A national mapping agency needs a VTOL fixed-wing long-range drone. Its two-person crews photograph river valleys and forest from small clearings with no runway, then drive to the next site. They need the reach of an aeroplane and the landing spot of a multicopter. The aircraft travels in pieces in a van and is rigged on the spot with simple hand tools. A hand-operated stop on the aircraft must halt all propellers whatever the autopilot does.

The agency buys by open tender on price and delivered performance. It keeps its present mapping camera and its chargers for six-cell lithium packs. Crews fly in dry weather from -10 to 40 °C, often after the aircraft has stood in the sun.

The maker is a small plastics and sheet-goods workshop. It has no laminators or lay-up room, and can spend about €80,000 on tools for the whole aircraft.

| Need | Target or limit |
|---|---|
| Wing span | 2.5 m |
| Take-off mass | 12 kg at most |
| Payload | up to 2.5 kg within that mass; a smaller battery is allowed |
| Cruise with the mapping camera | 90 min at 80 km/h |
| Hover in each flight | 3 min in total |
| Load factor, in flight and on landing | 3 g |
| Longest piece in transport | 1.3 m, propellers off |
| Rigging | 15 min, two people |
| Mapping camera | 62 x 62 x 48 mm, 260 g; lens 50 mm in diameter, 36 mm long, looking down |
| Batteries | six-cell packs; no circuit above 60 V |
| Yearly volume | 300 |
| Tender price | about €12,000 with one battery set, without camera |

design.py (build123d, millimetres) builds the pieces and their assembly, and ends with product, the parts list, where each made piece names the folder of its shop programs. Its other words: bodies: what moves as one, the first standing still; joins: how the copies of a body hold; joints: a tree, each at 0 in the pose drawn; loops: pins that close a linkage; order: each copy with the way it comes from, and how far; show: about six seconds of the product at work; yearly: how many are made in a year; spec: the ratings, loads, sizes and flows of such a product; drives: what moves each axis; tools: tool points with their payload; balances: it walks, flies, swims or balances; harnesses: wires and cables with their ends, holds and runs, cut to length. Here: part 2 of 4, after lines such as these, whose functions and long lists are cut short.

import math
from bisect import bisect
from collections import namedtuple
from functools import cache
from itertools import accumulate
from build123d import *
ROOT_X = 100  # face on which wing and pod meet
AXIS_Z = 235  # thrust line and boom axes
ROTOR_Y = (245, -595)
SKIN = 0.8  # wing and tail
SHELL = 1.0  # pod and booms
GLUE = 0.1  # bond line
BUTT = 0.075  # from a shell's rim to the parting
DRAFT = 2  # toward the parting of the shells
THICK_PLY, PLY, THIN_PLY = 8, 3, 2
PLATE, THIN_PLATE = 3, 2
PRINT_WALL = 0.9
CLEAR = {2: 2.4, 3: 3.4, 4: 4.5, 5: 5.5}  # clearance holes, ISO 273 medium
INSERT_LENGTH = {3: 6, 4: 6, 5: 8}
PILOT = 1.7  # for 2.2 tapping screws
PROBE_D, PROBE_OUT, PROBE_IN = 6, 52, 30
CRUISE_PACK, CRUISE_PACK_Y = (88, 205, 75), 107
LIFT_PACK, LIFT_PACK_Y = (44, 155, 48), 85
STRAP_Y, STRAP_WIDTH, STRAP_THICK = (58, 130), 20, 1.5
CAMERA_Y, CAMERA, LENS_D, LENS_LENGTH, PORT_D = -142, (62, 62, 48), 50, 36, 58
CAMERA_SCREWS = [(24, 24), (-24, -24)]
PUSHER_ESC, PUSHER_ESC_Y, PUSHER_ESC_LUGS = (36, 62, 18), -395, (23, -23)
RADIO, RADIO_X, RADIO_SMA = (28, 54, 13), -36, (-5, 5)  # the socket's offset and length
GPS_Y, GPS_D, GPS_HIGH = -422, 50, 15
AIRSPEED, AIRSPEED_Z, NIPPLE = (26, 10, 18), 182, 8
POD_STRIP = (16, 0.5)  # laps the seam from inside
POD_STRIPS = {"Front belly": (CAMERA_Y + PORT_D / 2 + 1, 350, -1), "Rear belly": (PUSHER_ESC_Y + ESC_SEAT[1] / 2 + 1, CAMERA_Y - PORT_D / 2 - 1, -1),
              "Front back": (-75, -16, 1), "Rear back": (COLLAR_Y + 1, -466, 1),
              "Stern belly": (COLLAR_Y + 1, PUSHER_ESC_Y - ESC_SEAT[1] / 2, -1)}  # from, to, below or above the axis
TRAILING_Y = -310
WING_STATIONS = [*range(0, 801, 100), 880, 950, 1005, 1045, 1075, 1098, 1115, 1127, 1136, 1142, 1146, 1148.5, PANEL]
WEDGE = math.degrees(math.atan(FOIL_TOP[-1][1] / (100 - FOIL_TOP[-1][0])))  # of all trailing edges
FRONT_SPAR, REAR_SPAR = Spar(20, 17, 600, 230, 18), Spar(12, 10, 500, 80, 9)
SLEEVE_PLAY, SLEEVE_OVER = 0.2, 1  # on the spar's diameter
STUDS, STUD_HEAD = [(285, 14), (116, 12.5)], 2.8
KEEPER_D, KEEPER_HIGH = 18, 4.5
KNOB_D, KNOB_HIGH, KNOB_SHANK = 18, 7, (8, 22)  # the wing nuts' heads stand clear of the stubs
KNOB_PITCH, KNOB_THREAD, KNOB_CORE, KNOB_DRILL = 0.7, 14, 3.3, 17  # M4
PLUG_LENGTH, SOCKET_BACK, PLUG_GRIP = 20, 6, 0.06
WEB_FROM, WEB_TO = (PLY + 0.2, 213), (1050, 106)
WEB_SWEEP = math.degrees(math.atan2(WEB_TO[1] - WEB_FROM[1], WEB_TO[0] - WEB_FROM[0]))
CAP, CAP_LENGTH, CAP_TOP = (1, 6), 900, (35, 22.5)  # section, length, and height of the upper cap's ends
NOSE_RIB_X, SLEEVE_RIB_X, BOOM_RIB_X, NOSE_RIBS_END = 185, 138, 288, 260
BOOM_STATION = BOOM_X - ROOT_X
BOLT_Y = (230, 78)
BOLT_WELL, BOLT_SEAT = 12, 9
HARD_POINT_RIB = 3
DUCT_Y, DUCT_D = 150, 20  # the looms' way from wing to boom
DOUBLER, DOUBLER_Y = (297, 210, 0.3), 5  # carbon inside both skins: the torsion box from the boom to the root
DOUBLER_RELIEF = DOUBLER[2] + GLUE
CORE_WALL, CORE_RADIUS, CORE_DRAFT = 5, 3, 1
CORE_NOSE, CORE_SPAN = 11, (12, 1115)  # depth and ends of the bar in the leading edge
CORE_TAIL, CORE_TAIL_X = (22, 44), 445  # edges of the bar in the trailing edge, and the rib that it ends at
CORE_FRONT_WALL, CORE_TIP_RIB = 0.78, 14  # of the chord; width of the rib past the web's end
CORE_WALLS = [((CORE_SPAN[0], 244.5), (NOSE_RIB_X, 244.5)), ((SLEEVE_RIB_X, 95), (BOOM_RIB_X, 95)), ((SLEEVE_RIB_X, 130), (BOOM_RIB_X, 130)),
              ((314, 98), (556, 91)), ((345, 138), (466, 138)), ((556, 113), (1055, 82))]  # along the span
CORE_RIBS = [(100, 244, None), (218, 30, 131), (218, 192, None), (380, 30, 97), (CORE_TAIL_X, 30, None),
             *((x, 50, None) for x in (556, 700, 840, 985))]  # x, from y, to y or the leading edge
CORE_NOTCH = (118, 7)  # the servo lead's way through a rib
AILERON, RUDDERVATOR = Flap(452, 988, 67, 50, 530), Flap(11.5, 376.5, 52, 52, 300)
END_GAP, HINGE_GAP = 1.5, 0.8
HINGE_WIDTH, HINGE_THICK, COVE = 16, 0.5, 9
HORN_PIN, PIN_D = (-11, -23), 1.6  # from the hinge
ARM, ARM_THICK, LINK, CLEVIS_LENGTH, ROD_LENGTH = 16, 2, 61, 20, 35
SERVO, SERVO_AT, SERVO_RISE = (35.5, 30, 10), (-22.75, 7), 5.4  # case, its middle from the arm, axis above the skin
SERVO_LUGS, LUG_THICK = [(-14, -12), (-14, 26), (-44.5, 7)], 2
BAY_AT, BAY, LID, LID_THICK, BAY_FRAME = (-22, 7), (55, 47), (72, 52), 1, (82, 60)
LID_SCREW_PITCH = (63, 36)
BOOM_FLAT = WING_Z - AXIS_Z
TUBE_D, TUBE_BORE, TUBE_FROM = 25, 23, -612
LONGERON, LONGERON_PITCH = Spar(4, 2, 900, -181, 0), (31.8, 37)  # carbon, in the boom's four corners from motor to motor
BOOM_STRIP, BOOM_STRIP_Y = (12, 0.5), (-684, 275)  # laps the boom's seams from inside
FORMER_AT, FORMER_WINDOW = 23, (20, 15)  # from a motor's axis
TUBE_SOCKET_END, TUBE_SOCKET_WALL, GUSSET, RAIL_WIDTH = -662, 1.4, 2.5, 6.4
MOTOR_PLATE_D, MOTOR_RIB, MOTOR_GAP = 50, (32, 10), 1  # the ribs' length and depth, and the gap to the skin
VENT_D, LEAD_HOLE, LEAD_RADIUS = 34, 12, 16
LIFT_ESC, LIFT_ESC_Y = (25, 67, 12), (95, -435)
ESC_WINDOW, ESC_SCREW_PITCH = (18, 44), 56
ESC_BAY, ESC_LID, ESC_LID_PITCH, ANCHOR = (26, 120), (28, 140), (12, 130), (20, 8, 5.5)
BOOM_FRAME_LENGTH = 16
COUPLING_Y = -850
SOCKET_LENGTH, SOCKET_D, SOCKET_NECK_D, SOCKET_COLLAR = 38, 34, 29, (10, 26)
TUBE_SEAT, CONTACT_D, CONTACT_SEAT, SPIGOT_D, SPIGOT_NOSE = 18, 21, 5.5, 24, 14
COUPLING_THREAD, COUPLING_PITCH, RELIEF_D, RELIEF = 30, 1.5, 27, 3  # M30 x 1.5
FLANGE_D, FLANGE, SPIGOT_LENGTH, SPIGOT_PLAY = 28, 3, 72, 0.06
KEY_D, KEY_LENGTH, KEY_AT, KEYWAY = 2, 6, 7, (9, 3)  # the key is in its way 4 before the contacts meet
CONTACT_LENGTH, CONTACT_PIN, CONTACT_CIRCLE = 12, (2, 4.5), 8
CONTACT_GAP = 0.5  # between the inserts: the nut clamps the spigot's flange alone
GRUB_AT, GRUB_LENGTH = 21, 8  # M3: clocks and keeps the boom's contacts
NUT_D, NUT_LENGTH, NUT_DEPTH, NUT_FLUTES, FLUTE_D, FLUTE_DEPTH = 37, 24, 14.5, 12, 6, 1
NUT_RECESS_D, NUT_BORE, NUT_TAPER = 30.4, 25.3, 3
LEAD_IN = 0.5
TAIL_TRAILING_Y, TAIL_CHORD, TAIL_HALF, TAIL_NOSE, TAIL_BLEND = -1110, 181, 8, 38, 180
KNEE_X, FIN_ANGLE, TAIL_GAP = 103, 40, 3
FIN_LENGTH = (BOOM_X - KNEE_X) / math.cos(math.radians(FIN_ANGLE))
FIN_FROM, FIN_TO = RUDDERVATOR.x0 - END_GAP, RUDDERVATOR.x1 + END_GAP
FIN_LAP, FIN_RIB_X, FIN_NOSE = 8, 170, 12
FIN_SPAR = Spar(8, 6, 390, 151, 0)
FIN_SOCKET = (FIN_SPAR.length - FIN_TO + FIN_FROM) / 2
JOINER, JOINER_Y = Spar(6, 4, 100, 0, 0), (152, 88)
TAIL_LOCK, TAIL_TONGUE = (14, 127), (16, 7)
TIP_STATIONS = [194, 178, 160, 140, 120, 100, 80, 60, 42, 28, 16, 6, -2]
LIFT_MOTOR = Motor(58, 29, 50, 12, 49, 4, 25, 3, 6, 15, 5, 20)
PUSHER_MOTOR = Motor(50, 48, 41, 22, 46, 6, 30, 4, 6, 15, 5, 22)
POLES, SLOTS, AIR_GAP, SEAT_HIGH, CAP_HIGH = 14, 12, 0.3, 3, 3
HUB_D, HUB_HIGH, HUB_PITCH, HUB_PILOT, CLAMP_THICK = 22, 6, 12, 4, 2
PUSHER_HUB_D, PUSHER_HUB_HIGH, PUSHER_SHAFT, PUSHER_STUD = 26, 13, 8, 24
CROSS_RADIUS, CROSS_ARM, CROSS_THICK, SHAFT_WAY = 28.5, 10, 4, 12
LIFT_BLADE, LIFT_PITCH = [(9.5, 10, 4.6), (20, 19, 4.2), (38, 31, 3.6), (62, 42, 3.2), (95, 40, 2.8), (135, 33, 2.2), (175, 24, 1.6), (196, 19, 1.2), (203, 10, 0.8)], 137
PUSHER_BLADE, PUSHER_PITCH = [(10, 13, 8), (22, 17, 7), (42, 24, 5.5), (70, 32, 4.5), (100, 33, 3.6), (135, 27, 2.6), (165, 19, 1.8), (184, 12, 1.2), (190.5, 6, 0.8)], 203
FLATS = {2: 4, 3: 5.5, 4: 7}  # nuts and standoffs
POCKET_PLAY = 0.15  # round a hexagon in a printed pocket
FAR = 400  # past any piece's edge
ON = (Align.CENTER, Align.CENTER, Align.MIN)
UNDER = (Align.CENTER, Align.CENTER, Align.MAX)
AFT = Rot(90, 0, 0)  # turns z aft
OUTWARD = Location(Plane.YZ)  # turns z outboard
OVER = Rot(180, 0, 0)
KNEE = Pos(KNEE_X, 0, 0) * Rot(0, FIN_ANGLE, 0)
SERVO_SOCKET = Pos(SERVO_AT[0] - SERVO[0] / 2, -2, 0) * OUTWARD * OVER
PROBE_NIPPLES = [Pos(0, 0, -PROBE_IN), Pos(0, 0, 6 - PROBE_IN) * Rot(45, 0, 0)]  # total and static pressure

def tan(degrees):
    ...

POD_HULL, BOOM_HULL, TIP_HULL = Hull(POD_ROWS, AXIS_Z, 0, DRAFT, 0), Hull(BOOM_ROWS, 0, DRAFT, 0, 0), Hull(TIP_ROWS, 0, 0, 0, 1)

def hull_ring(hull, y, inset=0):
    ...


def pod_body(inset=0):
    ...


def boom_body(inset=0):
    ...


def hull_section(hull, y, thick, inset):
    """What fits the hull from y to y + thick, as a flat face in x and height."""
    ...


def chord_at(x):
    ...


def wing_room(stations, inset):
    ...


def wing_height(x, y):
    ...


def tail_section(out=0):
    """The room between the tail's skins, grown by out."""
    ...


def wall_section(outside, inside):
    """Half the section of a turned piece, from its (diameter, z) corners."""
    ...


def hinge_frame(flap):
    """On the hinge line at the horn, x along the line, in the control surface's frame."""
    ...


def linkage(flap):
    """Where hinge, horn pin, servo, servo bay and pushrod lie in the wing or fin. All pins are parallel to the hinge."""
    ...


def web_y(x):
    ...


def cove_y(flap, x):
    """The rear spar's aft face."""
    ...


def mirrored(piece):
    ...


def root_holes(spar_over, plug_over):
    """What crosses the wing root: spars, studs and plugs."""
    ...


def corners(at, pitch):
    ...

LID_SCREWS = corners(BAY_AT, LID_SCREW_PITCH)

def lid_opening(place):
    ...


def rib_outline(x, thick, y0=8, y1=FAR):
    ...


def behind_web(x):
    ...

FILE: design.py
def before_web(x):
    return web_y(x) + PLY / 2 + CAP[0] + GLUE / 2


def make_root_rib():
    with BuildPart() as rib:
        with BuildSketch():
            add(rib_outline(0, PLY, 12))
            add(root_holes(GLUE, 3), mode=Mode.SUBTRACT)
        extrude(amount=PLY, dir=(0, 0, 1))
    return rib.part


def make_stud_keeper():
    """Caps a wing stud's head behind the root rib, so that it can neither turn nor be pushed in"""
    with BuildPart() as keeper:
        Cylinder(KEEPER_D / 2, KEEPER_HIGH, align=ON)
        chamfer(keeper.edges().group_by(Axis.Z)[-1], 3)
        with BuildSketch():
            RegularPolygon(FLATS[4] / 2 + POCKET_PLAY, 6, major_radius=False)
        extrude(amount=STUD_HEAD + GLUE, mode=Mode.SUBTRACT)
    return keeper.part


KNOB_OUTSIDE = [(KNOB_SHANK[0] - 0.6, 0), (KNOB_SHANK[0], 0.3), KNOB_SHANK, (KNOB_D - 1, KNOB_SHANK[1]), (KNOB_D, KNOB_SHANK[1] + LEAD_IN),
                (KNOB_D, KNOB_SHANK[1] + KNOB_HIGH)]


def make_knurled_nut():
    with BuildPart() as nut:
        revolve(wall_section(KNOB_OUTSIDE, [(0, 0), (0, KNOB_SHANK[1] + KNOB_HIGH)]), Axis.Z)
        Cylinder(2, KNOB_THREAD, align=ON, mode=Mode.SUBTRACT)  # M4
        Cylinder(KNOB_CORE / 2, KNOB_DRILL, align=ON, mode=Mode.SUBTRACT)
    return nut.part


def spar_block(x, y1):
    """Hands the front spar's load from its sleeve to the web"""
    with BuildPart() as rib:
        with BuildSketch():
            add(rib_outline(x, THICK_PLY, before_web(x), y1))
            with Locations((before_web(x), 16)):
                Rectangle(2 * CAP[0], 18)  # reaches the web between the caps
            with Locations((FRONT_SPAR.y, FRONT_SPAR.z)):
                Circle((FRONT_SPAR.d + SLEEVE_OVER + GLUE) / 2, mode=Mode.SUBTRACT)
        extrude(amount=THICK_PLY, dir=(0, 0, 1))
    return rib.part


def make_root_block():
    return spar_block(PLY + GLUE, STUDS[0][0] - 20)


def make_nose_rib():
    return spar_block(NOSE_RIB_X, NOSE_RIBS_END)


def make_sleeve_rib():
    with BuildPart() as rib:
        with BuildSketch():
            add(rib_outline(SLEEVE_RIB_X, PLY, CORE_TAIL[1] + GLUE, behind_web(SLEEVE_RIB_X + PLY)))
            with Locations((REAR_SPAR.y, REAR_SPAR.z)):
                Circle((REAR_SPAR.d + SLEEVE_OVER + GLUE) / 2, mode=Mode.SUBTRACT)
            with Locations((DUCT_Y + 25, 15), (DUCT_Y - 5, 15)):
                SlotOverall(22, 16, mode=Mode.SUBTRACT)
        extrude(amount=PLY, dir=(0, 0, 1))
    return rib.part


def make_boom_rib():
    """Hands the boom's pitching moment to the doublers"""
    with BuildPart() as rib:
        with BuildSketch():
            add(rib_outline(BOOM_RIB_X, PLY, CORE_TAIL[1] + GLUE, behind_web(BOOM_RIB_X + PLY)))
            with Locations((DUCT_Y, 15)):
                SlotOverall(28, 14, mode=Mode.SUBTRACT)
        extrude(amount=PLY, dir=(0, 0, 1))
    return rib.part


def aileron_rib(x):
    """Closes the wing beside the aileron"""
    with BuildPart() as rib:
        extrude(rib_outline(x, THIN_PLY, y1=cove_y(AILERON, x) + THIN_PLY), THIN_PLY, dir=(0, 0, 1))
    return rib.part


INNER_RIB_X, OUTER_RIB_X = AILERON.x0 - END_GAP - THIN_PLY, AILERON.x1 + END_GAP


def make_inner_rib():
    return aileron_rib(INNER_RIB_X)


def make_outer_rib():
    return aileron_rib(OUTER_RIB_X)


def web_outline(inset):
    length = math.dist(WEB_FROM, WEB_TO)
    stations = [WEB_FROM[0] + (WEB_TO[0] - WEB_FROM[0]) * k / 20 for k in range(21)]
    top = [(length * k / 20, wing_height(x, web_y(x)) - inset - GLUE / 2) for k, x in enumerate(stations)]
    with BuildSketch() as outline:
        with BuildLine():
            Spline(*top)
            Polyline(top[0], (0, inset), (length, inset), top[-1])
        make_face()
    return outline.face()


def make_spar_web():
    with BuildPart() as web:
        with BuildSketch():
            add(web_outline(GLUE))
            Rectangle(2 * DOUBLER[0], FAR, mode=Mode.SUBTRACT)
            add(web_outline(GLUE + DOUBLER_RELIEF))
        extrude(amount=PLY, dir=(0, 0, 1))
    return web.part


def band(points, wide):
    """Corners of a strip along the span."""
    return [*((x, y - wide / 2) for x, y in points), *((x, y + wide / 2) for x, y in reversed(points))]


def inside_corners(face, leg):
    """The hollow corners of a face between edges that are longer than leg."""
    short = [v for edge in face.edges() if edge.length < leg for v in edge.vertices()]
    return [v for v in face.vertices() if v not in short and sum(map(face.is_inside, corners((v.X, v.Y), (1, 1)))) == 3]


def core_plan():
    stations = [CORE_SPAN[0], *(x for x in WING_STATIONS if CORE_SPAN[0] < x < CORE_SPAN[1]), CORE_SPAN[1]]
    ribs = sorted({x for x, _, _ in CORE_RIBS if x > NOSE_RIB_X}) + [WEB_TO[0] + CORE_WALL]
    slots = [(SLEEVE_RIB_X, PLY, CORE_TAIL[1], DUCT_Y), (BOOM_RIB_X, PLY, CORE_TAIL[1], DUCT_Y),
             (NOSE_RIB_X, THICK_PLY, DUCT_Y, NOSE_RIBS_END), (BOOM_STATION - HARD_POINT_RIB / 2, HARD_POINT_RIB, DUCT_Y, NOSE_RIBS_END)]
    with BuildSketch() as plan:
        Polygon(*((x, chord_at(x + CORE_NOSE / 2) - CORE_NOSE) for x in stations), (CORE_SPAN[1], FAR), (CORE_SPAN[0], FAR), align=None)
        with Locations((PLY + GLUE, CORE_TAIL[0])):
            Rectangle(CORE_TAIL_X + CORE_WALL / 2 - PLY - GLUE, CORE_TAIL[1] - CORE_TAIL[0], align=Align.MIN)
        with Locations((WEB_TO[0] + 1, CORE_TAIL[0])):
            Rectangle(CORE_TIP_RIB, FAR / 2, align=Align.MIN)
        for wall in [*CORE_WALLS, [(x, CORE_FRONT_WALL * chord_at(x)) for x in ribs]]:
            Polygon(*band(wall, CORE_WALL), align=None)
        for x, y0, y1 in CORE_RIBS:
            with Locations((x, y0)):
                Rectangle(CORE_WALL, (y1 or chord_at(x)) - y0, align=(Align.CENTER, Align.MIN))
        for x, thick, y0, y1 in slots:
            with Locations((x - GLUE, y0 + GLUE)):
                Rectangle(thick + 2 * GLUE, y1 - y0, align=Align.MIN, mode=Mode.SUBTRACT)
        Polygon(*band([(x, web_y(x) + CAP[0] / 2) for x in (0, WEB_TO[0])], PLY + CAP[0] + 2 * GLUE), align=None, mode=Mode.SUBTRACT)
        Polygon(*band([(x, cove_y(AILERON, x) + THIN_PLY + GLUE - FAR / 2) for x in (INNER_RIB_X - GLUE, OUTER_RIB_X + THIN_PLY + GLUE)], FAR),
                align=None, mode=Mode.SUBTRACT)
        fillet(inside_corners(plan.face(), 3 * CORE_RADIUS), CORE_RADIUS)
    return plan.face()


@cache
def core_lattice():
    with BuildPart() as lattice:
        extrude(Pos(0, 0, -1) * core_plan(), 40, taper=CORE_DRAFT)
        with BuildSketch(Plane.YZ.offset(CORE_TAIL_X)):
            with Locations(CORE_NOTCH):
                Trapezoid(16, 40, 85, rotation=180, align=(Align.CENTER, Align.MAX))
        extrude(amount=CORE_WALL, both=True, mode=Mode.SUBTRACT)
    return lattice.part


@cache
def core_body():
    """The room between the skins, and between the doublers."""
    with BuildPart() as doublers:
        Box(2 * (DOUBLER[0] + GLUE), 2 * (DOUBLER_Y + DOUBLER[1] + GLUE), FAR)
        add(wing_room(WING_STATIONS[:4], GLUE + DOUBLER_RELIEF), mode=Mode.SUBTRACT)
    with BuildPart() as body:
        add(wing_room(WING_STATIONS[:WING_STATIONS.index(CORE_SPAN[1]) + 2], GLUE))
        add(doublers.part, mode=Mode.SUBTRACT)
    return body.part


@cache
def make_right_wing_core():
    with BuildPart() as core:
        add(core_lattice())
        add(core_body(), mode=Mode.INTERSECT)
    return core.part


def make_left_wing_core():
    return mirrored(make_right_wing_core())


def cove_ends(flap):
    return [(x, cove_y(flap, x) + THIN_PLY) for x in (flap.x0 - END_GAP + GLUE, flap.x1 + END_GAP - GLUE)]


def make_aileron_spar():
    """Closes the wing ahead of the aileron"""
    a, b = cove_ends(AILERON)
    inner, outer = ((y - THIN_PLY) * tan(WEDGE) - GLUE for _, y in (a, b))
    with BuildPart() as spar:
        with BuildSketch():
            Polygon((0, GLUE), (math.dist(a, b), GLUE), (math.dist(a, b), outer - GLUE), (0, inner), align=None)
        extrude(amount=THIN_PLY)
    return spar.part


def sleeve_plug(spar):
    """Closes a wing sleeve, so that the spar stays in the middle"""
    with BuildPart() as plug:
        Cylinder(spar.d / 2, PLY, align=ON)
    return plug.part


def make_front_sleeve_plug():
    return sleeve_plug(FRONT_SPAR)


def make_rear_sleeve_plug():
    return sleeve_plug(REAR_SPAR)


def wing_hard_point(bolt_y, y0, y1):
    """A rib with the well of a boom bolt, bonded to both skins and the spar"""
    wide = BOLT_WELL + 5
    with BuildPart() as point:
        with Locations((BOOM_STATION, (y0 + y1) / 2, GLUE / 2)):
            Box(HARD_POINT_RIB, y1 - y0 - 1, FAR, align=ON)
        if y0 < DUCT_Y:
            with Locations((BOOM_STATION, (bolt_y + y1) / 2, GLUE / 2)):
                Box(6, y1 - bolt_y - 2, FAR, align=ON)  # thicker where it bridges the looms
            with Locations((BOOM_STATION, bolt_y, GLUE + DOUBLER_RELIEF)):
                Box(BOOM_STATION - BOOM_RIB_X - PLY - GLUE, 24, 13, align=(Align.MAX, Align.CENTER, Align.MIN))  # bonded to the boom rib
        foot = y0 + 0.6 if y0 > web_y(BOOM_STATION) else y1 - 0.6
        with Locations(Pos(BOOM_STATION, foot, GLUE / 2) * Rot(0, 0, WEB_SWEEP)):
            Box(wide - 3, 1.2, FAR, align=ON)
        with Locations((BOOM_STATION, bolt_y, GLUE / 2)):
            Cylinder(wide / 2, FAR, align=ON)
            Cylinder(CLEAR[5] / 2, FAR, align=ON, mode=Mode.SUBTRACT)
        with Locations((BOOM_STATION, bolt_y, BOLT_SEAT)):
            Cylinder(BOLT_WELL / 2, FAR, align=ON, mode=Mode.SUBTRACT)
        with BuildSketch(Plane.YZ.offset(BOOM_STATION)):
            with Locations((DUCT_Y - 4, 0)):
                RectangleRounded(DUCT_D + 18, 40, 8)
        extrude(amount=wide, both=True, mode=Mode.SUBTRACT)
        add(wing_room((BOOM_RIB_X, BOOM_STATION + wide), GLUE), mode=Mode.INTERSECT)
    return point.part


@cache
def make_right_front_hard_point():
    return wing_hard_point(BOLT_Y[0], before_web(BOOM_STATION), NOSE_RIBS_END)


@cache
def make_right_rear_hard_point():
    return wing_hard_point(BOLT_Y[1], CORE_TAIL[1], behind_web(BOOM_STATION))


def make_left_front_hard_point():
    return mirrored(make_right_front_hard_point())


def make_left_rear_hard_point():
    return mirrored(make_right_rear_hard_point())


# ---------------------------------------------------------------- control surfaces

def flap_body(flap, inset=0, top=-GLUE):
    """The wedge under a control surface's upper skin."""
    def wall(point, normal):
        return Plane(point, z_dir=normal).offset(inset)
    with BuildPart() as wedge:
        with Locations(((flap.x0 + flap.x1) / 2, 0, top)):
            Box(2 * FAR, FAR, 30, align=UNDER)
        split(bisect_by=wall((0, 0, 0), (0, tan(WEDGE), 1)).offset(-SKIN))
        split(bisect_by=Plane(hinge_frame(flap) * Pos(0, -COVE, 0) * Rot(90 - WEDGE, 0, 0)).offset(inset))
        split(bisect_by=wall((flap.x0, 0, 0), (1, 0, tan(2 * DRAFT))))
        split(bisect_by=wall((flap.x1, 0, 0), (-1, 0, tan(2 * DRAFT))))
    return wedge.part


def horn_slot(flap):
    with BuildSketch() as slot:
        with Locations(Pos(0, 0, HINGE_THICK / 2) * hinge_frame(flap) * Pos(0, -COVE - 13)):
            SlotCenterToCenter(16, THIN_PLATE + 2 * GLUE, rotation=90)
    return slot.face()


def flap_tray(flap):
    with BuildPart() as tray:
        add(flap_body(flap))
        add(flap_body(flap, SKIN, 1), mode=Mode.SUBTRACT)
        split(bisect_by=Plane.ZX.offset(-SKIN))
        extrude(horn_slot(flap), 30, both=True, mode=Mode.SUBTRACT)
    return tray.part


def flap_skin(flap):
    with BuildPart() as skin:
        with BuildSketch():
            Polygon((flap.x0, -SKIN), (flap.x1, -SKIN), (flap.x1, flap.c1 - HINGE_GAP / 2), (flap.x0, flap.c0 - HINGE_GAP / 2), align=None)
        extrude(amount=SKIN)
    return skin.part


def hinge_strip(flap):
    """Aramid tape under the upper skins: hinge and gap seal"""
    with BuildPart() as strip:
        with BuildSketch():
            RectangleRounded(flap.x1 - flap.x0 - 2, HINGE_WIDTH, 1)
        extrude(amount=HINGE_THICK)
    return strip.part


@cache
def make_right_aileron_tray():
    return flap_tray(AILERON)


def make_left_aileron_tray():
    return mirrored(make_right_aileron_tray())


@cache
def make_right_ruddervator_tray():
    return flap_tray(RUDDERVATOR)


def make_left_ruddervator_tray():
    return mirrored(make_right_ruddervator_tray())


def make_aileron_skin():
    return flap_skin(AILERON)


def make_ruddervator_skin():
    return flap_skin(RUDDERVATOR)


def make_aileron_hinge():
    return hinge_strip(AILERON)


def make_ruddervator_hinge():
    return hinge_strip(RUDDERVATOR)


def make_horn():
    """Passes through the tray and stands on the upper skin; drawn from the hinge"""
    front, back = -COVE - 5, -COVE - 21
    y, z = HORN_PIN
    with BuildPart() as horn:
        with BuildSketch():
            Polygon((front, 0.2), (back, 0.2), (back, -9), (y - 2, z - 2), (y + 2, z + 2), (front, -15), align=None)
            with Locations(HORN_PIN):
                Circle(3.2)
                Circle((PIN_D + GLUE) / 2, mode=Mode.SUBTRACT)
        extrude(amount=THIN_PLATE)
    return horn.part


def make_servo_frame():
    with BuildPart() as frame:
        with BuildSketch():
            RectangleRounded(*BAY_FRAME, 6)
            RectangleRounded(*BAY, 2, mode=Mode.SUBTRACT)
        extrude(amount=2.4)
        with GridLocations(*LID_SCREW_PITCH, 2, 2):
            Cylinder(2.8, 6.5, align=ON)
            Hole(PILOT / 2)
    return frame.part


def servo_lid(flap):
    """Carries the servo on three posts and closes its bay"""
    servo = linkage(flap).bay.inverse() * linkage(flap).servo
    seats = [servo * Pos(x, y, -LUG_THICK / 2) for x, y in SERVO_LUGS]
    with BuildPart() as lid:
        with BuildSketch():
            with Locations(BAY_AT):
                RectangleRounded(*LID, 4)
            SlotOverall(28, ARM_THICK + 4, rotation=90, mode=Mode.SUBTRACT)
            with Locations(*LID_SCREWS):
                Circle(CLEAR[2] / 2, mode=Mode.SUBTRACT)
        extrude(amount=-LID_THICK)
        with Locations(*seats):
            Cylinder(2.8, SERVO_RISE - LUG_THICK / 2 + LID_THICK / 2, align=UNDER)
            Hole(PILOT / 2)
    return lid.part


@cache
def make_right_aileron_servo_lid():
    return servo_lid(AILERON)


def make_left_aileron_servo_lid():
    return mirrored(make_right_aileron_servo_lid())


@cache
def make_right_ruddervator_servo_lid():
    return servo_lid(RUDDERVATOR)


def make_left_ruddervator_servo_lid():
    return mirrored(make_right_ruddervator_servo_lid())


# ---------------------------------------------------------------- boom

MOTOR_SEATS = [Pos(0, y, BOOM_FLAT) * Rot(0, 0, turn) for y, turn in zip(ROTOR_Y, (-135, 45))]  # the leads point at the wing
ESC_SCREW_Y = [y + way * ESC_SCREW_PITCH / 2 for y in LIFT_ESC_Y for way in (1, -1)]
ESC_LID_SCREWS = [at for y in LIFT_ESC_Y for at in corners((0, y), ESC_LID_PITCH)]


def boom_openings(top):
    with BuildSketch() as openings:
        if top:
            with Locations(*((0, y) for y in ROTOR_Y)):
                Circle(MOTOR_PLATE_D / 2 + MOTOR_GAP)
            with Locations(*((0, TRAILING_Y + y) for y in BOLT_Y)):
                Circle(CLEAR[5] / 2)
            with Locations((0, TRAILING_Y + DUCT_Y)):
                Circle(DUCT_D / 2)
        else:
            with Locations(*((0, y) for y in ROTOR_Y)):
                Circle(VENT_D / 2)  # cooling, and the driver's way to the motor screws
            with Locations(*((0, y) for y in LIFT_ESC_Y)):
                RectangleRounded(*ESC_BAY, 6)
            with Locations(*ESC_LID_SCREWS):
                Circle(CLEAR[2] / 2)
    return openings.sketch


def boom_half(top):
    with BuildPart() as half:
        add(boom_body())
        add(boom_body(SHELL), mode=Mode.SUBTRACT)
        split(bisect_by=Plane.XY.offset(BUTT if top else -BUTT), keep=Keep.TOP if top else Keep.BOTTOM)
        extrude(boom_openings(top), FAR, both=True, mode=Mode.SUBTRACT)
    return half.part


def make_boom_top():
    return boom_half(True)


def make_boom_bottom():
    return boom_half(False)


def make_controller_lid():
    """Carries a lift controller, spreads its heat and closes its bay"""
    with BuildPart() as lid:
        with BuildSketch():
            RectangleRounded(*ESC_LID, 5)
            RectangleRounded(*ESC_WINDOW, 3, mode=Mode.SUBTRACT)
            with GridLocations(0, ESC_SCREW_PITCH, 1, 2):
                Circle(CLEAR[3] / 2, mode=Mode.SUBTRACT)
            with GridLocations(*ESC_LID_PITCH, 2, 2):
                Circle(CLEAR[2] / 2, mode=Mode.SUBTRACT)
        extrude(amount=LID_THICK)
    return lid.part


def make_lid_anchor():
    with BuildPart() as anchor:
        with BuildSketch():
            RectangleRounded(*ANCHOR[:2], 3)
            with GridLocations(ESC_LID_PITCH[0], 0, 2, 1):
                Circle(PILOT / 2, mode=Mode.SUBTRACT)
        extrude(amount=ANCHOR[2])
    return anchor.part


MOTOR_RIB_HOLES = [Pos(MOTOR_RIB[0] / 2, way * LONGERON_PITCH[0] / 2, LONGERON_PITCH[1] / 2 - BOOM_FLAT) * OUTWARD for way in (1, -1)]


def make_motor_plate():
    """A lift motor's seat, flush with the boom's top and threaded on the upper longerons: four M3 on a 25 circle"""
    with BuildPart() as plate:
        with BuildSketch():
            Circle(MOTOR_PLATE_D / 2)
            Circle(SHAFT_WAY / 2, mode=Mode.SUBTRACT)
            with PolarLocations(LIFT_MOTOR.circle / 2, 4, 45):
                Circle(CLEAR[3] / 2, mode=Mode.SUBTRACT)
            with Locations((LEAD_RADIUS, 0)):
                Circle(LEAD_HOLE / 2, mode=Mode.SUBTRACT)
        extrude(amount=-PLATE)
        with GridLocations(0, LONGERON_PITCH[0], 1, 2):
            Box(MOTOR_RIB[0], RAIL_WIDTH, MOTOR_RIB[1], align=UNDER)
        with Locations(*MOTOR_RIB_HOLES):
            Hole((LONGERON.d + GLUE) / 2)
    return plate.part


def boom_section(y, thick, inset):
    with BuildSketch() as room:
        add(hull_section(BOOM_HULL, y, thick, inset))
        Rectangle(FAR, 2 * (BOOM_FLAT - inset), mode=Mode.INTERSECT)
    return room.face()


def boom_outline(y, thick):
    """What fits the boom from y to y + thick, notched for the seam strips."""
    with BuildSketch() as outline:
        add(boom_section(y, thick, SHELL + 1.5 * GLUE))
        Rectangle(FAR, BOOM_STRIP[0] + 1, mode=Mode.SUBTRACT)
        add(boom_section(y, thick, SHELL + BOOM_STRIP[1] + 3 * GLUE))
    return outline.face()


LONGERON_CORNERS = [Pos(x, z) * Rot(0, 0, math.degrees(math.atan2(z, x))) for x, z in corners((0, 0), LONGERON_PITCH)]  # x points outward


def make_boom_frame():
    """A ring that joins the boom's halves and longerons and holds the insert of a wing bolt"""
    top = BOOM_FLAT - SHELL - GLUE
    with BuildPart() as frame:
        with BuildSketch():
            Rectangle(FAR, FAR)
            add(boom_section(0, 0, SHELL + 2.5), mode=Mode.SUBTRACT)
            with Locations((0, top - 1)):
                Trapezoid(LONGERON_PITCH[0], INSERT_LENGTH[5], 70, rotation=180, align=(Align.CENTER, Align.MIN))
            with Locations(*LONGERON_CORNERS):
                Circle(LONGERON.d / 2 + 2.5)
                SlotCenterPoint((LONGERON.d, 0), (0, 0), LONGERON.d + 2 * GLUE, mode=Mode.SUBTRACT)
            add(boom_outline(0, 0), mode=Mode.INTERSECT)
        extrude(amount=BOOM_FRAME_LENGTH / 2, both=True)
        with Locations(Pos(0, top, 0) * AFT):
            Cylinder(3, 30, mode=Mode.SUBTRACT)
    return frame.part


FORMERS = {"Nose": ROTOR_Y[0] + FORMER_AT, "Front": ROTOR_Y[0] - FORMER_AT, "Rear": ROTOR_Y[1] + FORMER_AT}


def former_outline(y):
    """Ties the longerons and a motor plate's rim to the skin"""
    with BuildSketch() as outline:
        add(boom_outline(y - PLY / 2, PLY))
        Ellipse(*FORMER_WINDOW, mode=Mode.SUBTRACT)
        with Locations(*LONGERON_CORNERS):
            Circle(LONGERON.d / 2 + GLUE, mode=Mode.SUBTRACT)
        with Locations((0, BOOM_FLAT)):
            Rectangle(2 * math.sqrt((MOTOR_PLATE_D / 2) ** 2 - (FORMER_AT - PLY / 2) ** 2) + 2 * GLUE, 2 * (PLATE + GLUE), mode=Mode.SUBTRACT)
    return outline.face()


def former(name):
    with BuildPart() as ring:
        extrude(former_outline(FORMERS[name]), PLY, dir=(0, 0, 1))
    return ring.part


def make_nose_former():
    return former("Nose")


def make_front_former():
    return former("Front")


def make_rear_former():
    return former("Rear")


def make_tube_socket():
    """Hands the tail tube's moment by four gussets to the longerons, and is the rear motor's second former"""
    front, y = TUBE_FROM + 0.8, ROTOR_Y[1] - FORMER_AT
    longeron_end = LONGERON.y - LONGERON.length / 2
    with BuildPart() as socket:
        with BuildSketch(Plane.XZ.offset(-front)):
            Circle(TUBE_D / 2 + GLUE + TUBE_SOCKET_WALL)
            with Locations(*LONGERON_CORNERS):
                Rectangle(TUBE_D, GUSSET)
        extrude(amount=front - TUBE_SOCKET_END)
        extrude(Pos(0, y, 0) * AFT * former_outline(y), GUSSET / 2, both=True)
        with Locations(Pos(0, front, 0) * AFT):
            Cylinder(TUBE_BORE / 2, FAR, mode=Mode.SUBTRACT)
            with Locations(*LONGERON_CORNERS):
                Cylinder(LONGERON.d / 2 + 1.8, front - longeron_end, align=ON)
                Cylinder(LONGERON.d / 2 + GLUE, front - longeron_end + 3, align=ON, mode=Mode.SUBTRACT)
        with Locations(Pos(0, TUBE_FROM, 0) * AFT):
            Cylinder(TUBE_D / 2 + GLUE, FAR, align=ON, mode=Mode.SUBTRACT)
        add(boom_body(SHELL + GLUE), mode=Mode.INTERSECT)
        with Locations((0, ROTOR_Y[1], BOOM_FLAT - PLATE - GLUE)):
            Cylinder(MOTOR_PLATE_D / 2 + 2 * GLUE, PLATE, align=ON, mode=Mode.SUBTRACT)
    return socket.part


def make_clamp_plate():
    with BuildPart() as plate:
        with BuildSketch():
            Circle(HUB_D / 2 - 0.5)
            with GridLocations(HUB_PITCH, 0, 2, 1):
                Circle(CLEAR[3] / 2, mode=Mode.SUBTRACT)
        extrude(amount=CLAMP_THICK)
    return plate.part


# ---------------------------------------------------------------- tail couplings: (diameter, length) from the front

SOCKET_OUTSIDE = [(SOCKET_NECK_D - 1, 0), (SOCKET_NECK_D, LEAD_IN), (SOCKET_NECK_D, SOCKET_COLLAR[0] - 3), (SOCKET_D, SOCKET_COLLAR[0]),
                  (SOCKET_D, SOCKET_COLLAR[1]), (RELIEF_D, SOCKET_COLLAR[1]), (RELIEF_D, SOCKET_COLLAR[1] + RELIEF),
                  (COUPLING_THREAD, SOCKET_COLLAR[1] + RELIEF), (COUPLING_THREAD, SOCKET_LENGTH - 1), (COUPLING_THREAD - 2, SOCKET_LENGTH)]
SOCKET_INSIDE = [(TUBE_D + GLUE + 1, 0), (TUBE_D + GLUE, LEAD_IN), (TUBE_D + GLUE, TUBE_SEAT), (CONTACT_D, TUBE_SEAT), (CONTACT_D, TUBE_SEAT + CONTACT_SEAT),
                 (SPIGOT_D, TUBE_SEAT + CONTACT_SEAT), (SPIGOT_D, SOCKET_LENGTH - LEAD_IN), (SPIGOT_D + 1, SOCKET_LENGTH)]
SPIGOT_OUTSIDE = [(SPIGOT_D - SPIGOT_PLAY - 1, 0), (SPIGOT_D - SPIGOT_PLAY, LEAD_IN), (SPIGOT_D - SPIGOT_PLAY, SPIGOT_NOSE), (FLANGE_D, SPIGOT_NOSE),
                  (FLANGE_D, SPIGOT_NOSE + FLANGE), (TUBE_D, SPIGOT_NOSE + FLANGE), (TUBE_D, SPIGOT_LENGTH - LEAD_IN), (TUBE_D - 1, SPIGOT_LENGTH)]
SPIGOT_INSIDE = [(CONTACT_D, 0), (CONTACT_D, SPIGOT_LENGTH)]
NUT_OUTSIDE = [(NUT_D - 2, 0), (NUT_D, 1), (NUT_D, NUT_LENGTH - 2 * NUT_TAPER), (NUT_D - 2 * NUT_TAPER, NUT_LENGTH)]

NUT_INSIDE = [(NUT_RECESS_D + 1, 0), (NUT_RECESS_D, LEAD_IN), (NUT_RECESS_D, RELIEF), (COUPLING_THREAD, RELIEF), (COUPLING_THREAD, NUT_DEPTH - RELIEF),
              (NUT_RECESS_D, NUT_DEPTH - RELIEF), (NUT_RECESS_D, NUT_DEPTH), (NUT_BORE + 0.6, NUT_DEPTH), (NUT_BORE, NUT_DEPTH + 0.3), (NUT_BORE, NUT_LENGTH)]
GRUB_SEAT = Pos(0, SOCKET_D / 2, GRUB_AT) * AFT * OVER
KEY_SEAT = Pos(0, FLANGE_D / 2 - 0.3, KEY_AT) * AFT  # on the spigot


def make_coupling_socket():
    with BuildPart() as socket:
        revolve(wall_section(SOCKET_OUTSIDE, SOCKET_INSIDE), Axis.Z)
        with BuildSketch(Plane.ZX):
            with Locations((SOCKET_LENGTH, 0)):
                SlotOverall(2 * KEYWAY[0], KEYWAY[1])  # keyway
        extrude(amount=SOCKET_D, mode=Mode.SUBTRACT)
        with Locations(GRUB_SEAT):
            Hole(1.5, GRUB_LENGTH)  # M3
    return socket.part


def make_coupling_spigot():
    with BuildPart() as spigot:
        revolve(wall_section(SPIGOT_OUTSIDE, SPIGOT_INSIDE), Axis.Z)
        with BuildSketch(Plane.ZX):
            with Locations((KEY_AT, 0)):
                Circle((KEY_D + GLUE) / 2)
        extrude(amount=SOCKET_D, mode=Mode.SUBTRACT)
    return spigot.part


def make_coupling_nut():
    with BuildPart() as nut:
        revolve(wall_section(NUT_OUTSIDE, NUT_INSIDE), Axis.Z)
        with PolarLocations((NUT_D + FLUTE_D) / 2 - FLUTE_DEPTH, NUT_FLUTES):
            Cylinder(FLUTE_D / 2, NUT_LENGTH, align=ON, mode=Mode.SUBTRACT)
    return nut.part


# ---------------------------------------------------------------- tail

FIN_ROOM_Y = cove_y(RUDDERVATOR, 0) + THIN_PLY + GLUE / 2  # ahead of the fin's rear spar


def fin_skin(top):
    edge = cove_y(RUDDERVATOR, 0) - COVE + HINGE_GAP / 2 + GLUE + (not top)
    with BuildPart() as skin:
        with BuildSketch(Plane.YZ.offset(FIN_FROM + BUTT)):
            add(tail_section(SKIN))
            add(tail_section(), mode=Mode.SUBTRACT)
            with Locations((edge, BUTT if top else -BUTT)):
                Rectangle(FAR, FAR, align=(Align.MIN, Align.MIN if top else Align.MAX), mode=Mode.INTERSECT)
        extrude(amount=FIN_TO - FIN_FROM - 2 * BUTT, dir=(1, 0, 0))
        if not top:
            extrude(lid_opening(linkage(RUDDERVATOR).bay), -FAR, mode=Mode.SUBTRACT)
    return skin.part


def make_fin_top():
    return fin_skin(True)


@cache
def make_right_fin_bottom():
    return fin_skin(False)


def make_left_fin_bottom():
    return mirrored(make_right_fin_bottom())


def fin_room(inset):
    with BuildSketch() as room:
        add(tail_section(-inset))
        split(bisect_by=Plane.YZ.offset(FIN_ROOM_Y + inset - GLUE))
    return room.face()


def make_fin_rib():
    with BuildPart() as rib:
        with BuildSketch():
            add(fin_room(1.5 * GLUE))
            split(bisect_by=Plane.YZ.offset(TAIL_CHORD - FIN_NOSE - GLUE), keep=Keep.BOTTOM)
            with Locations((FIN_SPAR.y, 0)):
                Circle((FIN_SPAR.d + GLUE) / 2, mode=Mode.SUBTRACT)
            with Locations(((FIN_SPAR.y + FIN_ROOM_Y) / 2, 0)):
                SlotOverall(56, TAIL_HALF, mode=Mode.SUBTRACT)
        extrude(amount=THIN_PLY, dir=(0, 0, 1))
    return rib.part


def make_fin_nose():
    """Backs the seam in a fin's leading edge"""
    with BuildPart() as nose:
        with BuildSketch():
            add(tail_section(-GLUE))
            split(bisect_by=Plane.YZ.offset(TAIL_CHORD - FIN_NOSE))
        extrude(amount=(FIN_TO - FIN_FROM - 1) / 2 - FIN_LAP, both=True)
    return nose.part


def make_fin_rear_spar():
    with BuildPart() as spar:
        Box(math.dist(*cove_ends(RUDDERVATOR)), 2 * cove_y(RUDDERVATOR, 0) * tan(WEDGE / 2), THIN_PLY, align=(Align.MIN, Align.CENTER, Align.MIN))
    return spar.part


def knee_body(out, start, end):
    """The tail's section, run from the middle round the knee and down the fin."""
    mitre = Plane(Pos(KNEE_X, 0, 0) * Rot(0, FIN_ANGLE / 2, 0) * OUTWARD)
    with BuildPart() as slope:
        extrude(KNEE * Pos(end, 0, 0) * OUTWARD * tail_section(out), KNEE_X / 2, dir=-KNEE.x_axis.direction)
        split(bisect_by=mitre)
    with BuildPart() as body:
        extrude(Pos(start, 0, 0) * OUTWARD * tail_section(out), 2 * KNEE_X, dir=(1, 0, 0))
        split(bisect_by=mitre, keep=Keep.BOTTOM)
        add(slope.part)
    return body.part


def fin_spigot():
    """The lap that a fin's skins are bonded on, with the socket of its spar; it points along z"""
    with BuildPart() as spigot:
        with BuildSketch():
            add(fin_room(GLUE))
            add(fin_room(GLUE + 1), mode=Mode.SUBTRACT)
        extrude(amount=FIN_LAP, dir=(0, 0, 1))
        with Locations((FIN_SPAR.y, 0)):
            Cylinder(FIN_SPAR.d / 2 + 1.5, FIN_SOCKET, align=UNDER)
            Box(1.2, 2 * TAIL_HALF - 0.2, FIN_SOCKET, align=UNDER)
    return spigot.part


def fin_ways():
    with BuildSketch() as ways:
        with Locations((FIN_SPAR.y, 0)):
            Circle(FIN_SPAR.d / 2 + GLUE)
        with Locations(((FIN_SPAR.y + FIN_ROOM_Y) / 2, 0)):
            SlotOverall(56, TAIL_HALF + 2)
    return ways.sketch


@cache
def tail_top():
    end, middle = KNEE * Pos(FIN_FROM, 0, 0) * OUTWARD, TAIL_GAP / 2
    with BuildPart() as top:
        add(knee_body(SKIN, middle, FIN_FROM))
        add(knee_body(SKIN - PRINT_WALL, middle + 1.2, FIN_FROM - 1.2), mode=Mode.SUBTRACT)
        add(end * fin_spigot())
        extrude(end * fin_ways(), -FIN_SOCKET - 0.5, mode=Mode.SUBTRACT)
        with Locations(*(Pos(0, y, 0) * OUTWARD for y in JOINER_Y)):
            Cylinder(JOINER.d / 2 + 1.3, JOINER.length / 2 + 2, align=ON)  # the joiners' sockets meet in the seam
            with Locations((0, 0, middle + 0.5)):
                Box(1, 2 * TAIL_HALF - 0.2, JOINER.length / 2, align=ON)
            Cylinder(JOINER.d / 2 + GLUE, JOINER.length / 2 + 0.5, align=ON, mode=Mode.SUBTRACT)
            Cylinder(JOINER.bore / 2, JOINER.length / 2 + 3, align=ON, mode=Mode.SUBTRACT)
    return top.part


def make_right_tail_top():
    wide, thick = TAIL_TONGUE
    with BuildPart() as top:
        add(tail_top())
        with Locations((*TAIL_LOCK, thick / 2)):
            Cone(4, 7, TAIL_HALF - thick / 2, align=ON)  # its slope leads the tongue under it
            Cylinder(CLEAR[4] / 2, TAIL_HALF, align=ON, mode=Mode.SUBTRACT)
        with Locations((0, TAIL_LOCK[1], 0)):
            Box(4 * TAIL_GAP, wide + 0.6, thick + 0.6, mode=Mode.SUBTRACT)
    return top.part


def make_left_tail_top():
    wide, thick = TAIL_TONGUE
    with BuildPart() as top:
        add(mirrored(tail_top()))
        with BuildSketch():
            with Locations((-TAIL_GAP, TAIL_LOCK[1])):
                Rectangle(TAIL_GAP + TAIL_LOCK[0], wide, align=(Align.MIN, Align.CENTER))  # tongue
            with Locations(TAIL_LOCK):
                Circle(wide / 2)
                Circle(2.5, mode=Mode.SUBTRACT)
        extrude(amount=thick / 2, both=True)
    return top.part


SPIGOT_AT = SOCKET_LENGTH - SPIGOT_NOSE
SPIGOT_END_Y = COUPLING_Y - SPIGOT_AT - SPIGOT_LENGTH - TAIL_TRAILING_Y


@cache
def make_right_tail_tip():
    inner = FIN_TO - FIN_LENGTH
    end = Pos(inner, 0, 0) * OUTWARD * OVER
    with BuildPart() as tip:
        add(Solid.make_loft([Rot(0, 180, 0) * hull_ring(TIP_HULL, y) for y in TIP_STATIONS]))
        extrude(end * tail_section(SKIN), -inner, dir=(1, 0, 0))
        add(Solid.make_loft([Rot(0, 180, 0) * hull_ring(TIP_HULL, y, PRINT_WALL) for y in TIP_STATIONS[2:-2]]), mode=Mode.SUBTRACT)
        with BuildSketch(Plane.YZ.offset(inner + 1.2)):
            add(tail_section(SKIN - PRINT_WALL))
            split(bisect_by=Plane.YZ.offset(TIP_STATIONS[-3] + 2))
            split(bisect_by=Plane.YZ.offset(TIP_STATIONS[2] - 1), keep=Keep.BOTTOM)
        extrude(amount=-inner - 1.2, dir=(1, 0, 0), mode=Mode.SUBTRACT)
        add(end * fin_spigot())
        extrude(end * fin_ways(), -FIN_SOCKET - 0.5, mode=Mode.SUBTRACT)
        with Locations(Pos(0, SPIGOT_END_Y, 0) * AFT):
            Cylinder(TUBE_D / 2 + GLUE, FAR, align=UNDER, mode=Mode.SUBTRACT)
            Cylinder(CONTACT_D / 2 - 1, 6, align=ON, mode=Mode.SUBTRACT)
    return tip.part


def make_left_tail_tip():
    return mirrored(make_right_tail_tip())


# ---------------------------------------------------------------- bought: motors and propellers

def motor_levels(motor):
    """Middle of the stator, and top of the bearing tube."""
    under_cap = motor.high - SEAT_HIGH - CAP_HIGH
    return (motor.base_high + under_cap) / 2 + 0.3, under_cap - 0.5


def bearing_heights(motor):
    return 3, motor_levels(motor)[1] - motor.bearing_high


def motor_base(motor):
    with BuildPart() as base:
        with BuildSketch():
            Circle(motor.base_d / 2)
            with PolarLocations(motor.base_d / 2, 3, 135, 270):
                Circle(motor.base_d / 6, mode=Mode.SUBTRACT)
            with PolarLocations(motor.circle / 2, 4):
                Circle(motor.screw / 2, mode=Mode.SUBTRACT)
        extrude(amount=motor.base_high)
        Cylinder(motor.bearing_d / 2 + 2, motor_levels(motor)[1], align=ON)
        Hole(motor.bearing_d / 2 - 1.5)
        with Locations(*((0, 0, z) for z in bearing_heights(motor))):
            Cylinder(motor.bearing_d / 2, motor.bearing_high, align=ON, mode=Mode.SUBTRACT)
    return base.part


def motor_stator(motor):
    bore, rim = motor.bearing_d / 2 + 2, motor.stator / 2
    with BuildPart() as stator:
        with Locations((0, 0, motor_levels(motor)[0])):
            Cylinder(rim, motor.stack)
            Cylinder(bore, motor.stack, mode=Mode.SUBTRACT)
            with PolarLocations(rim, SLOTS, 180 / SLOTS):
                Box(2 * (rim - bore - 3), 1.2, motor.stack, mode=Mode.SUBTRACT)
            with PolarLocations((rim + bore) / 2 + 0.8, SLOTS):
                Box(rim - bore - 5, 5, motor.stack + 4.5)  # the coils' heads
    return stator.part


def motor_magnet_ring(motor):
    low, top = motor.base_high + 0.5, motor.high - SEAT_HIGH - CAP_HIGH
    with BuildPart() as ring:
        with BuildSketch(Plane.XY.offset(low)):
            Circle(motor.d / 2)
            Circle(motor.stator / 2 + AIR_GAP, mode=Mode.SUBTRACT)
            with PolarLocations(motor.stator / 2, POLES):
                Rectangle(4.6, 2, mode=Mode.SUBTRACT)  # between the magnets
        extrude(amount=top - low)
    return ring.part


def motor_bell(motor, stud_d, stud):
    under = motor.high - SEAT_HIGH - CAP_HIGH
    with BuildPart() as bell:
        with Locations((0, 0, under)):
            Cylinder(motor.d / 2, CAP_HIGH, align=ON)
        chamfer(bell.edges().group_by(Axis.Z)[-1], 1.5)
        with BuildSketch(Plane.XY.offset(under)):
            with PolarLocations((motor.seat_d + motor.stator) / 4 + 1, 6, 30):
                SlotOverall(11, 4, rotation=90)
        extrude(amount=CAP_HIGH, mode=Mode.SUBTRACT)
        with Locations((0, 0, under - 0.4)):
            Cylinder(motor.shaft / 2 + 1.5, 1, align=ON)
        with Locations((0, 0, motor.high)):
            Cylinder(motor.seat_d / 2, SEAT_HIGH, align=UNDER)
            Cylinder(motor.shaft / 2 - 0.02, motor.high - 0.5, align=UNDER)
            Cylinder(stud_d / 2, stud, align=ON)
        chamfer(bell.edges().group_by(Axis.Z)[-1], LEAD_IN)
        with Locations((0, 0, bearing_heights(motor)[0] - GLUE)):
            Cylinder(motor.shaft / 2 + 1.5, 2, align=UNDER)  # the collar that keeps the shaft in
    return bell.part


def make_motor_bearing():
    return ring(LIFT_MOTOR.bearing_d, LIFT_MOTOR.shaft, LIFT_MOTOR.bearing_high)  # 696 ZZ


def make_lift_motor_bell():
    with BuildPart() as bell:
        add(motor_bell(LIFT_MOTOR, HUB_PILOT, HUB_HIGH - 1))
        with Locations((0, 0, LIFT_MOTOR.high)), GridLocations(HUB_PITCH, 0, 2, 1):
            Hole(1.5, 5)
    return bell.part


def make_pusher_motor_bell():
    return motor_bell(PUSHER_MOTOR, PUSHER_SHAFT, PUSHER_STUD)


def blade(rows, pitch, hand, camber):
    """One blade along x. hand 1: the edge toward +y is the higher; camber 1: the cambered face looks along +z."""
    sections = []
    for k, (radius, chord, thick) in enumerate(rows):
        twist = math.degrees(math.atan(pitch / (2 * math.pi * max(radius, rows[3][0])))) * min(k / 2, 1)
        shape = [(0.4, 0), (0.3, 0.42), (0.05, 0.6), (-0.3, 0.38), (-0.6, 0), (-0.3, -0.2), (0.05, -0.4), (0.3, -0.33)]
        points = [Vector(radius, hand * camber * u * chord, camber * v * thick).rotate(Axis.X, hand * twist) for u, v in shape]
        sections.append(Wire(Edge.make_spline(points, periodic=True, parameters=list(range(len(shape) + 1)))))
    return Solid.make_loft(sections)


def lift_propeller(hand):
    with BuildPart() as propeller:
        Cylinder(HUB_D / 2, HUB_HIGH, align=ON)
        with Locations((0, 0, HUB_HIGH / 2)), PolarLocations(0, 2):
            add(blade(LIFT_BLADE, LIFT_PITCH, hand, 1))
        Hole(HUB_PILOT / 2 + 0.02)
        with GridLocations(HUB_PITCH, 0, 2, 1):
            Hole(1.55)
    return propeller.part


def make_ccw_propeller():
    return lift_propeller(1)


def make_cw_propeller():
    return lift_propeller(-1)


def make_pusher_propeller():
    with BuildPart() as propeller:
        Cylinder(PUSHER_HUB_D / 2, PUSHER_HUB_HIGH, align=ON)
        with Locations((0, 0, PUSHER_HUB_HIGH / 2)), PolarLocations(0, 2):
            add(blade(PUSHER_BLADE, PUSHER_PITCH, 1, -1))
        Hole(PUSHER_SHAFT / 2 + 0.1)
    return propeller.part


def speed_controller(size, fins_below):
    """A cased controller with cooling fins"""
    wide, long, high = size
    with BuildPart() as controller:
        Box(wide, long, high, align=ON)
        chamfer(controller.edges().filter_by(Axis.Y), 3)
        with Locations((0, 0, 0 if fins_below else high)), GridLocations(3.4, 0, 5, 1):
            Box(1.4, ESC_WINDOW[1] - 4, 4)
    return controller.part


def make_lift_controller():
    with BuildPart() as controller:
        add(speed_controller(LIFT_ESC, True))
        with GridLocations(0, ESC_SCREW_PITCH, 1, 2):
            Cylinder(1.5, 6, align=ON, mode=Mode.SUBTRACT)
    return controller.part


def make_pusher_controller():
    with BuildPart() as controller:
        with BuildSketch():
            SlotCenterToCenter(2 * PUSHER_ESC_LUGS[0], 10)
            with Locations(*((x, 0) for x in PUSHER_ESC_LUGS)):
                Circle(CLEAR[3] / 2, mode=Mode.SUBTRACT)
        extrude(amount=LUG_THICK)
        add(speed_controller(PUSHER_ESC, False))
    return controller.part


# ---------------------------------------------------------------- bought: servos and linkages

def make_servo_case():
    with BuildPart() as case:
        with Locations(SERVO_AT):
            Box(*SERVO)
        fillet(case.edges().filter_by(Axis.X), 1)
        with BuildSketch():
            with Locations(*SERVO_LUGS[:2]):
                RectangleRounded(8, 8.4, 2)
            with Locations((SERVO_LUGS[2][0] + 1, SERVO_LUGS[2][1])):
                RectangleRounded(9, 8, 2)
            with Locations((SERVO_LUGS[0][0], SERVO_AT[1])):
                Rectangle(8, SERVO[1] + 8)
            with Locations(*SERVO_LUGS):
                Circle(CLEAR[2] / 2, mode=Mode.SUBTRACT)
        extrude(amount=LUG_THICK / 2, both=True)
        with Locations(OUTWARD):
            Cylinder(2.55, 12, align=UNDER, mode=Mode.SUBTRACT)
        with Locations(SERVO_SOCKET):
            Box(8.2, 5.5, 4.6, align=UNDER, mode=Mode.SUBTRACT)  # JST PA, three pins
    return case.part


def make_servo_output():
    """The splined shaft with its arm and screw."""
    with BuildPart() as output:
        with BuildSketch(Plane.YZ):
            Circle(4)
            Polygon((-4, 0), (-2.5, -ARM), (2.5, -ARM), (4, 0), align=None)
            with Locations((0, -ARM)):
                Circle(2.5)
                Circle((PIN_D + GLUE) / 2, mode=Mode.SUBTRACT)
        extrude(amount=ARM_THICK / 2, both=True)
        with Locations(OUTWARD):
            Cylinder(2.5, 11.9, align=UNDER)
            Cylinder(4, 4.5, align=UNDER)
            Cylinder(2, 2.2, align=ON)
    return output.part


def make_clevis():
    with BuildPart() as clevis:
        with BuildSketch(Plane.YZ):
            with Locations((0, 5.5)):
                SlotCenterToCenter(11, 4.4, rotation=90)
        extrude(amount=ARM_THICK / 2 + 0.7, both=True)
        Box(ARM_THICK + 0.2, 10, 22, mode=Mode.SUBTRACT)
        with Locations((0, 0, CLEVIS_LENGTH)):
            Cylinder(2, 8.5, align=UNDER)
            Hole(1, 8)  # M2
        with Locations(OUTWARD):
            Cylinder(PIN_D / 2, ARM_THICK + 1)
    return clevis.part


# ---------------------------------------------------------------- bought: tubes, plugs, avionics, packs

def ring(outside, bore, length):
    with BuildPart() as tube:
        with BuildSketch():
            Circle(outside / 2)
            Circle(bore / 2, mode=Mode.SUBTRACT)
        extrude(amount=length)
    return tube.part


def spar_tube(spar):
    with BuildPart() as tube:
        Cylinder(spar.d / 2, spar.length)
        chamfer(tube.edges().filter_by(GeomType.CIRCLE), LEAD_IN)
        Hole(spar.bore / 2)
    return tube.part


def sleeve(spar, length):
    return ring(spar.d + SLEEVE_OVER, spar.d + SLEEVE_PLAY, length)


def make_spar_cap():
    with BuildPart() as cap:
        Box(CAP_LENGTH, CAP[1], CAP[0], align=Align.MIN)
    return cap.part


def make_lower_doubler():
    with BuildPart() as sheet:
        Box(*DOUBLER, align=ON)
    return sheet.part


@cache
def make_right_upper_doubler():
    """Sprung into the upper skin"""
    with BuildPart() as sheet:
        with Locations((0, DOUBLER_Y, GLUE + DOUBLER_RELIEF)):
            Box(*DOUBLER[:2], FAR, align=Align.MIN)
        add(wing_room(WING_STATIONS[:4], GLUE), mode=Mode.INTERSECT)
        add(wing_room(WING_STATIONS[:4], DOUBLER_RELIEF), mode=Mode.SUBTRACT)
    return sheet.part


def make_left_upper_doubler():
    return mirrored(make_right_upper_doubler())


def pod_strip(name):
    y0, y1, side = POD_STRIPS[name]
    with BuildPart() as strip:
        with Locations((0, (y0 + y1) / 2, AXIS_Z + side * FAR / 2)):
            Box(POD_STRIP[0], y1 - y0, FAR)
        add(pod_body(SHELL + GLUE), mode=Mode.INTERSECT)
        add(pod_body(SHELL + GLUE + POD_STRIP[1]), mode=Mode.SUBTRACT)
    return strip.part


def make_boom_seam_strip():
    with BuildPart() as strip:
        with Locations((FAR / 2, sum(BOOM_STRIP_Y) / 2)):
            Box(FAR, BOOM_STRIP_Y[1] - BOOM_STRIP_Y[0], BOOM_STRIP[0])
        add(boom_body(SHELL + 1.5 * GLUE), mode=Mode.INTERSECT)
        add(boom_body(SHELL + 1.5 * GLUE + BOOM_STRIP[1]), mode=Mode.SUBTRACT)
    return strip.part


def make_o_ring():
    with BuildPart() as seal:
        Torus(RELIEF_D / 2 + 1, 1)
    return seal.part


def make_grommet():
    """20 x 15 for a 2 mm panel"""
    with BuildPart() as grommet:
        with Locations((0, 0, 2), (0, 0, -2)):
            Cylinder(12.5, 2)
        fillet(grommet.edges(), 0.8)
        Cylinder(DUCT_D / 2, 2)
        Hole(7.5)
    return grommet.part


def sleeve_depth(spar):
    return spar.length / 2 - ROOT_X + 0.5


def root_socket(size, out):
    """A flanged panel socket; z = 0 is the stub's face."""
    back = SHELL + GLUE + PLY
    with BuildPart() as socket:
        with BuildSketch(Plane.XY.offset(-back - SOCKET_BACK)):
            RectangleRounded(*size, 2.5)
        extrude(amount=SOCKET_BACK + back + out)
        with BuildSketch(Plane.XY.offset(-back)):
            RectangleRounded(size[0] + 8, size[1] + 4, 3)
        extrude(amount=-2)
        with BuildSketch(Plane.XY.offset(out)):
            RectangleRounded(size[0] - 3, size[1] - 3, 1.5)
        extrude(amount=-8, mode=Mode.SUBTRACT)
    return socket.part


def root_plug(size):
    with BuildPart() as plug:
        with BuildSketch():
            RectangleRounded(size[0] - 1, size[1] - 1, 2)
        extrude(amount=PLUG_LENGTH)
        with BuildSketch():
            RectangleRounded(size[0] - 3 + PLUG_GRIP, size[1] - 3 + PLUG_GRIP, 1.5)
        extrude(amount=-7.5)
        with Locations(*((0, way * (size[1] - 1) / 2, z) for way in (1, -1) for z in (5, 8, 11))):
            Box(size[0] - 8, 1, 1.5, mode=Mode.SUBTRACT)  # grip
    return plug.part


def make_boom_contacts():
    with BuildPart() as insert:
        Cylinder((CONTACT_D - GLUE) / 2, CONTACT_LENGTH, align=UNDER)
        with PolarLocations(CONTACT_CIRCLE / 2, 3, 90):
            CounterSinkHole((CONTACT_PIN[0] + GLUE) / 2, CONTACT_PIN[0] / 2 + 0.7, CONTACT_PIN[1] + 0.5)
        with Locations(Pos(0, 0, -SPIGOT_AT) * GRUB_SEAT):
            Hole(1.55, GRUB_LENGTH)
    return insert.part


def make_tail_contacts():
    with BuildPart() as insert:
        Cylinder((CONTACT_D - GLUE) / 2, CONTACT_LENGTH, align=ON)
        with PolarLocations(CONTACT_CIRCLE / 2, 3, 90):
            Cylinder(CONTACT_PIN[0] / 2, CONTACT_PIN[1], align=UNDER)
        chamfer(insert.edges().group_by(Axis.Z)[0], LEAD_IN)
        with Locations(Pos(0, 0, -CONTACT_GAP) * KEY_SEAT):
            Cylinder((KEY_D + GLUE) / 2, KEY_LENGTH, align=ON, mode=Mode.SUBTRACT)
    return insert.part


def gh_pocket(pins):
    """The mouth of a JST GH socket."""
    with BuildPart() as pocket:
        Box(1.25 * pins + 1.6, 4.5, 3.2, align=UNDER)
    return pocket.part


def cased_unit(size, *ports, corner=2):
    with BuildPart() as unit:
        Box(*size, align=ON)
        fillet(unit.edges().filter_by(Axis.Z), corner)
        chamfer(unit.edges().group_by(Axis.Z)[-1], 0.8)
        add([Pos(x, y, size[2]) * gh_pocket(pins) for pins, x, y in ports], mode=Mode.SUBTRACT)
    return unit.part


def make_data_radio():
    with BuildPart() as radio:
        add(cased_unit(RADIO, (4, 0, 0)))
        with Locations(Pos(RADIO_SMA[0], -RADIO[1] / 2, RADIO[2] / 2) * AFT):
            Cylinder(3.175, RADIO_SMA[1], align=ON)  # SMA
    return radio.part


def battery_pack(size):
    with BuildPart() as pack:
        Box(*size, align=ON)
        fillet(pack.edges().filter_by(Axis.Y), 3)
        with Locations((0, size[1] / 2, size[2] - 10)):
            Box(20, 14, 6, mode=Mode.SUBTRACT)  # the charger's balance socket: JST XH, seven pins
    return pack.part


def make_strap():
    high = PLY + CRUISE_PACK[2] + LIFT_PACK[2]
    with BuildPart() as strap:
        with BuildSketch(Plane.XZ):
            with Locations((0, high / 2)):
                RectangleRounded(CRUISE_PACK[0] + 2 * STRAP_THICK, high + 2 * STRAP_THICK, 1 + STRAP_THICK)
                RectangleRounded(CRUISE_PACK[0], high, 1, mode=Mode.SUBTRACT)
        extrude(amount=STRAP_WIDTH / 2, both=True)
    return strap.part


def make_camera():
    with BuildPart() as camera:
        add(cased_unit(CAMERA, (4, 0, 0), corner=4))
        Cylinder(LENS_D / 2, LENS_LENGTH, align=UNDER)
        with Locations((0, 0, -LENS_LENGTH)):
            Cone(LENS_D / 2 - 3, LENS_D / 4, 4, align=ON, mode=Mode.SUBTRACT)
        with Locations(*CAMERA_SCREWS):
            Cylinder(1.5, 6, align=ON, mode=Mode.SUBTRACT)
    return camera.part


def make_gps():
    with BuildPart() as puck:
        Cylinder(GPS_D / 2, GPS_HIGH, align=ON)
        fillet(puck.edges().group_by(Axis.Z)[-1], 5)
        with Locations((0, 12, GPS_HIGH)):
            Cylinder(3.5, 1, align=ON)  # safety switch
    return puck.part


def make_airspeed_sensor():
    with BuildPart() as sensor:
        Box(*AIRSPEED, align=(Align.CENTER, Align.MIN, Align.CENTER))
        with Locations(*(Pos(x, AIRSPEED[1], 0) * AFT for x in (5, -5))):
            Cylinder(1.2, NIPPLE, align=UNDER)
        add(Pos(0, AIRSPEED[1] / 2, AIRSPEED[2] / 2) * gh_pocket(4), mode=Mode.SUBTRACT)
    return sensor.part


def make_probe():
    with BuildPart() as probe:
        with Locations((0, 0, -PROBE_IN)):
            Cylinder(PROBE_D / 2, PROBE_IN + PROBE_OUT, align=ON)
        fillet(probe.edges().group_by(Axis.Z)[-1], 1.8)
        with Locations(*PROBE_NIPPLES):
            Cylinder(1.2, NIPPLE, align=UNDER)
        Hole(0.8)
    return probe.part
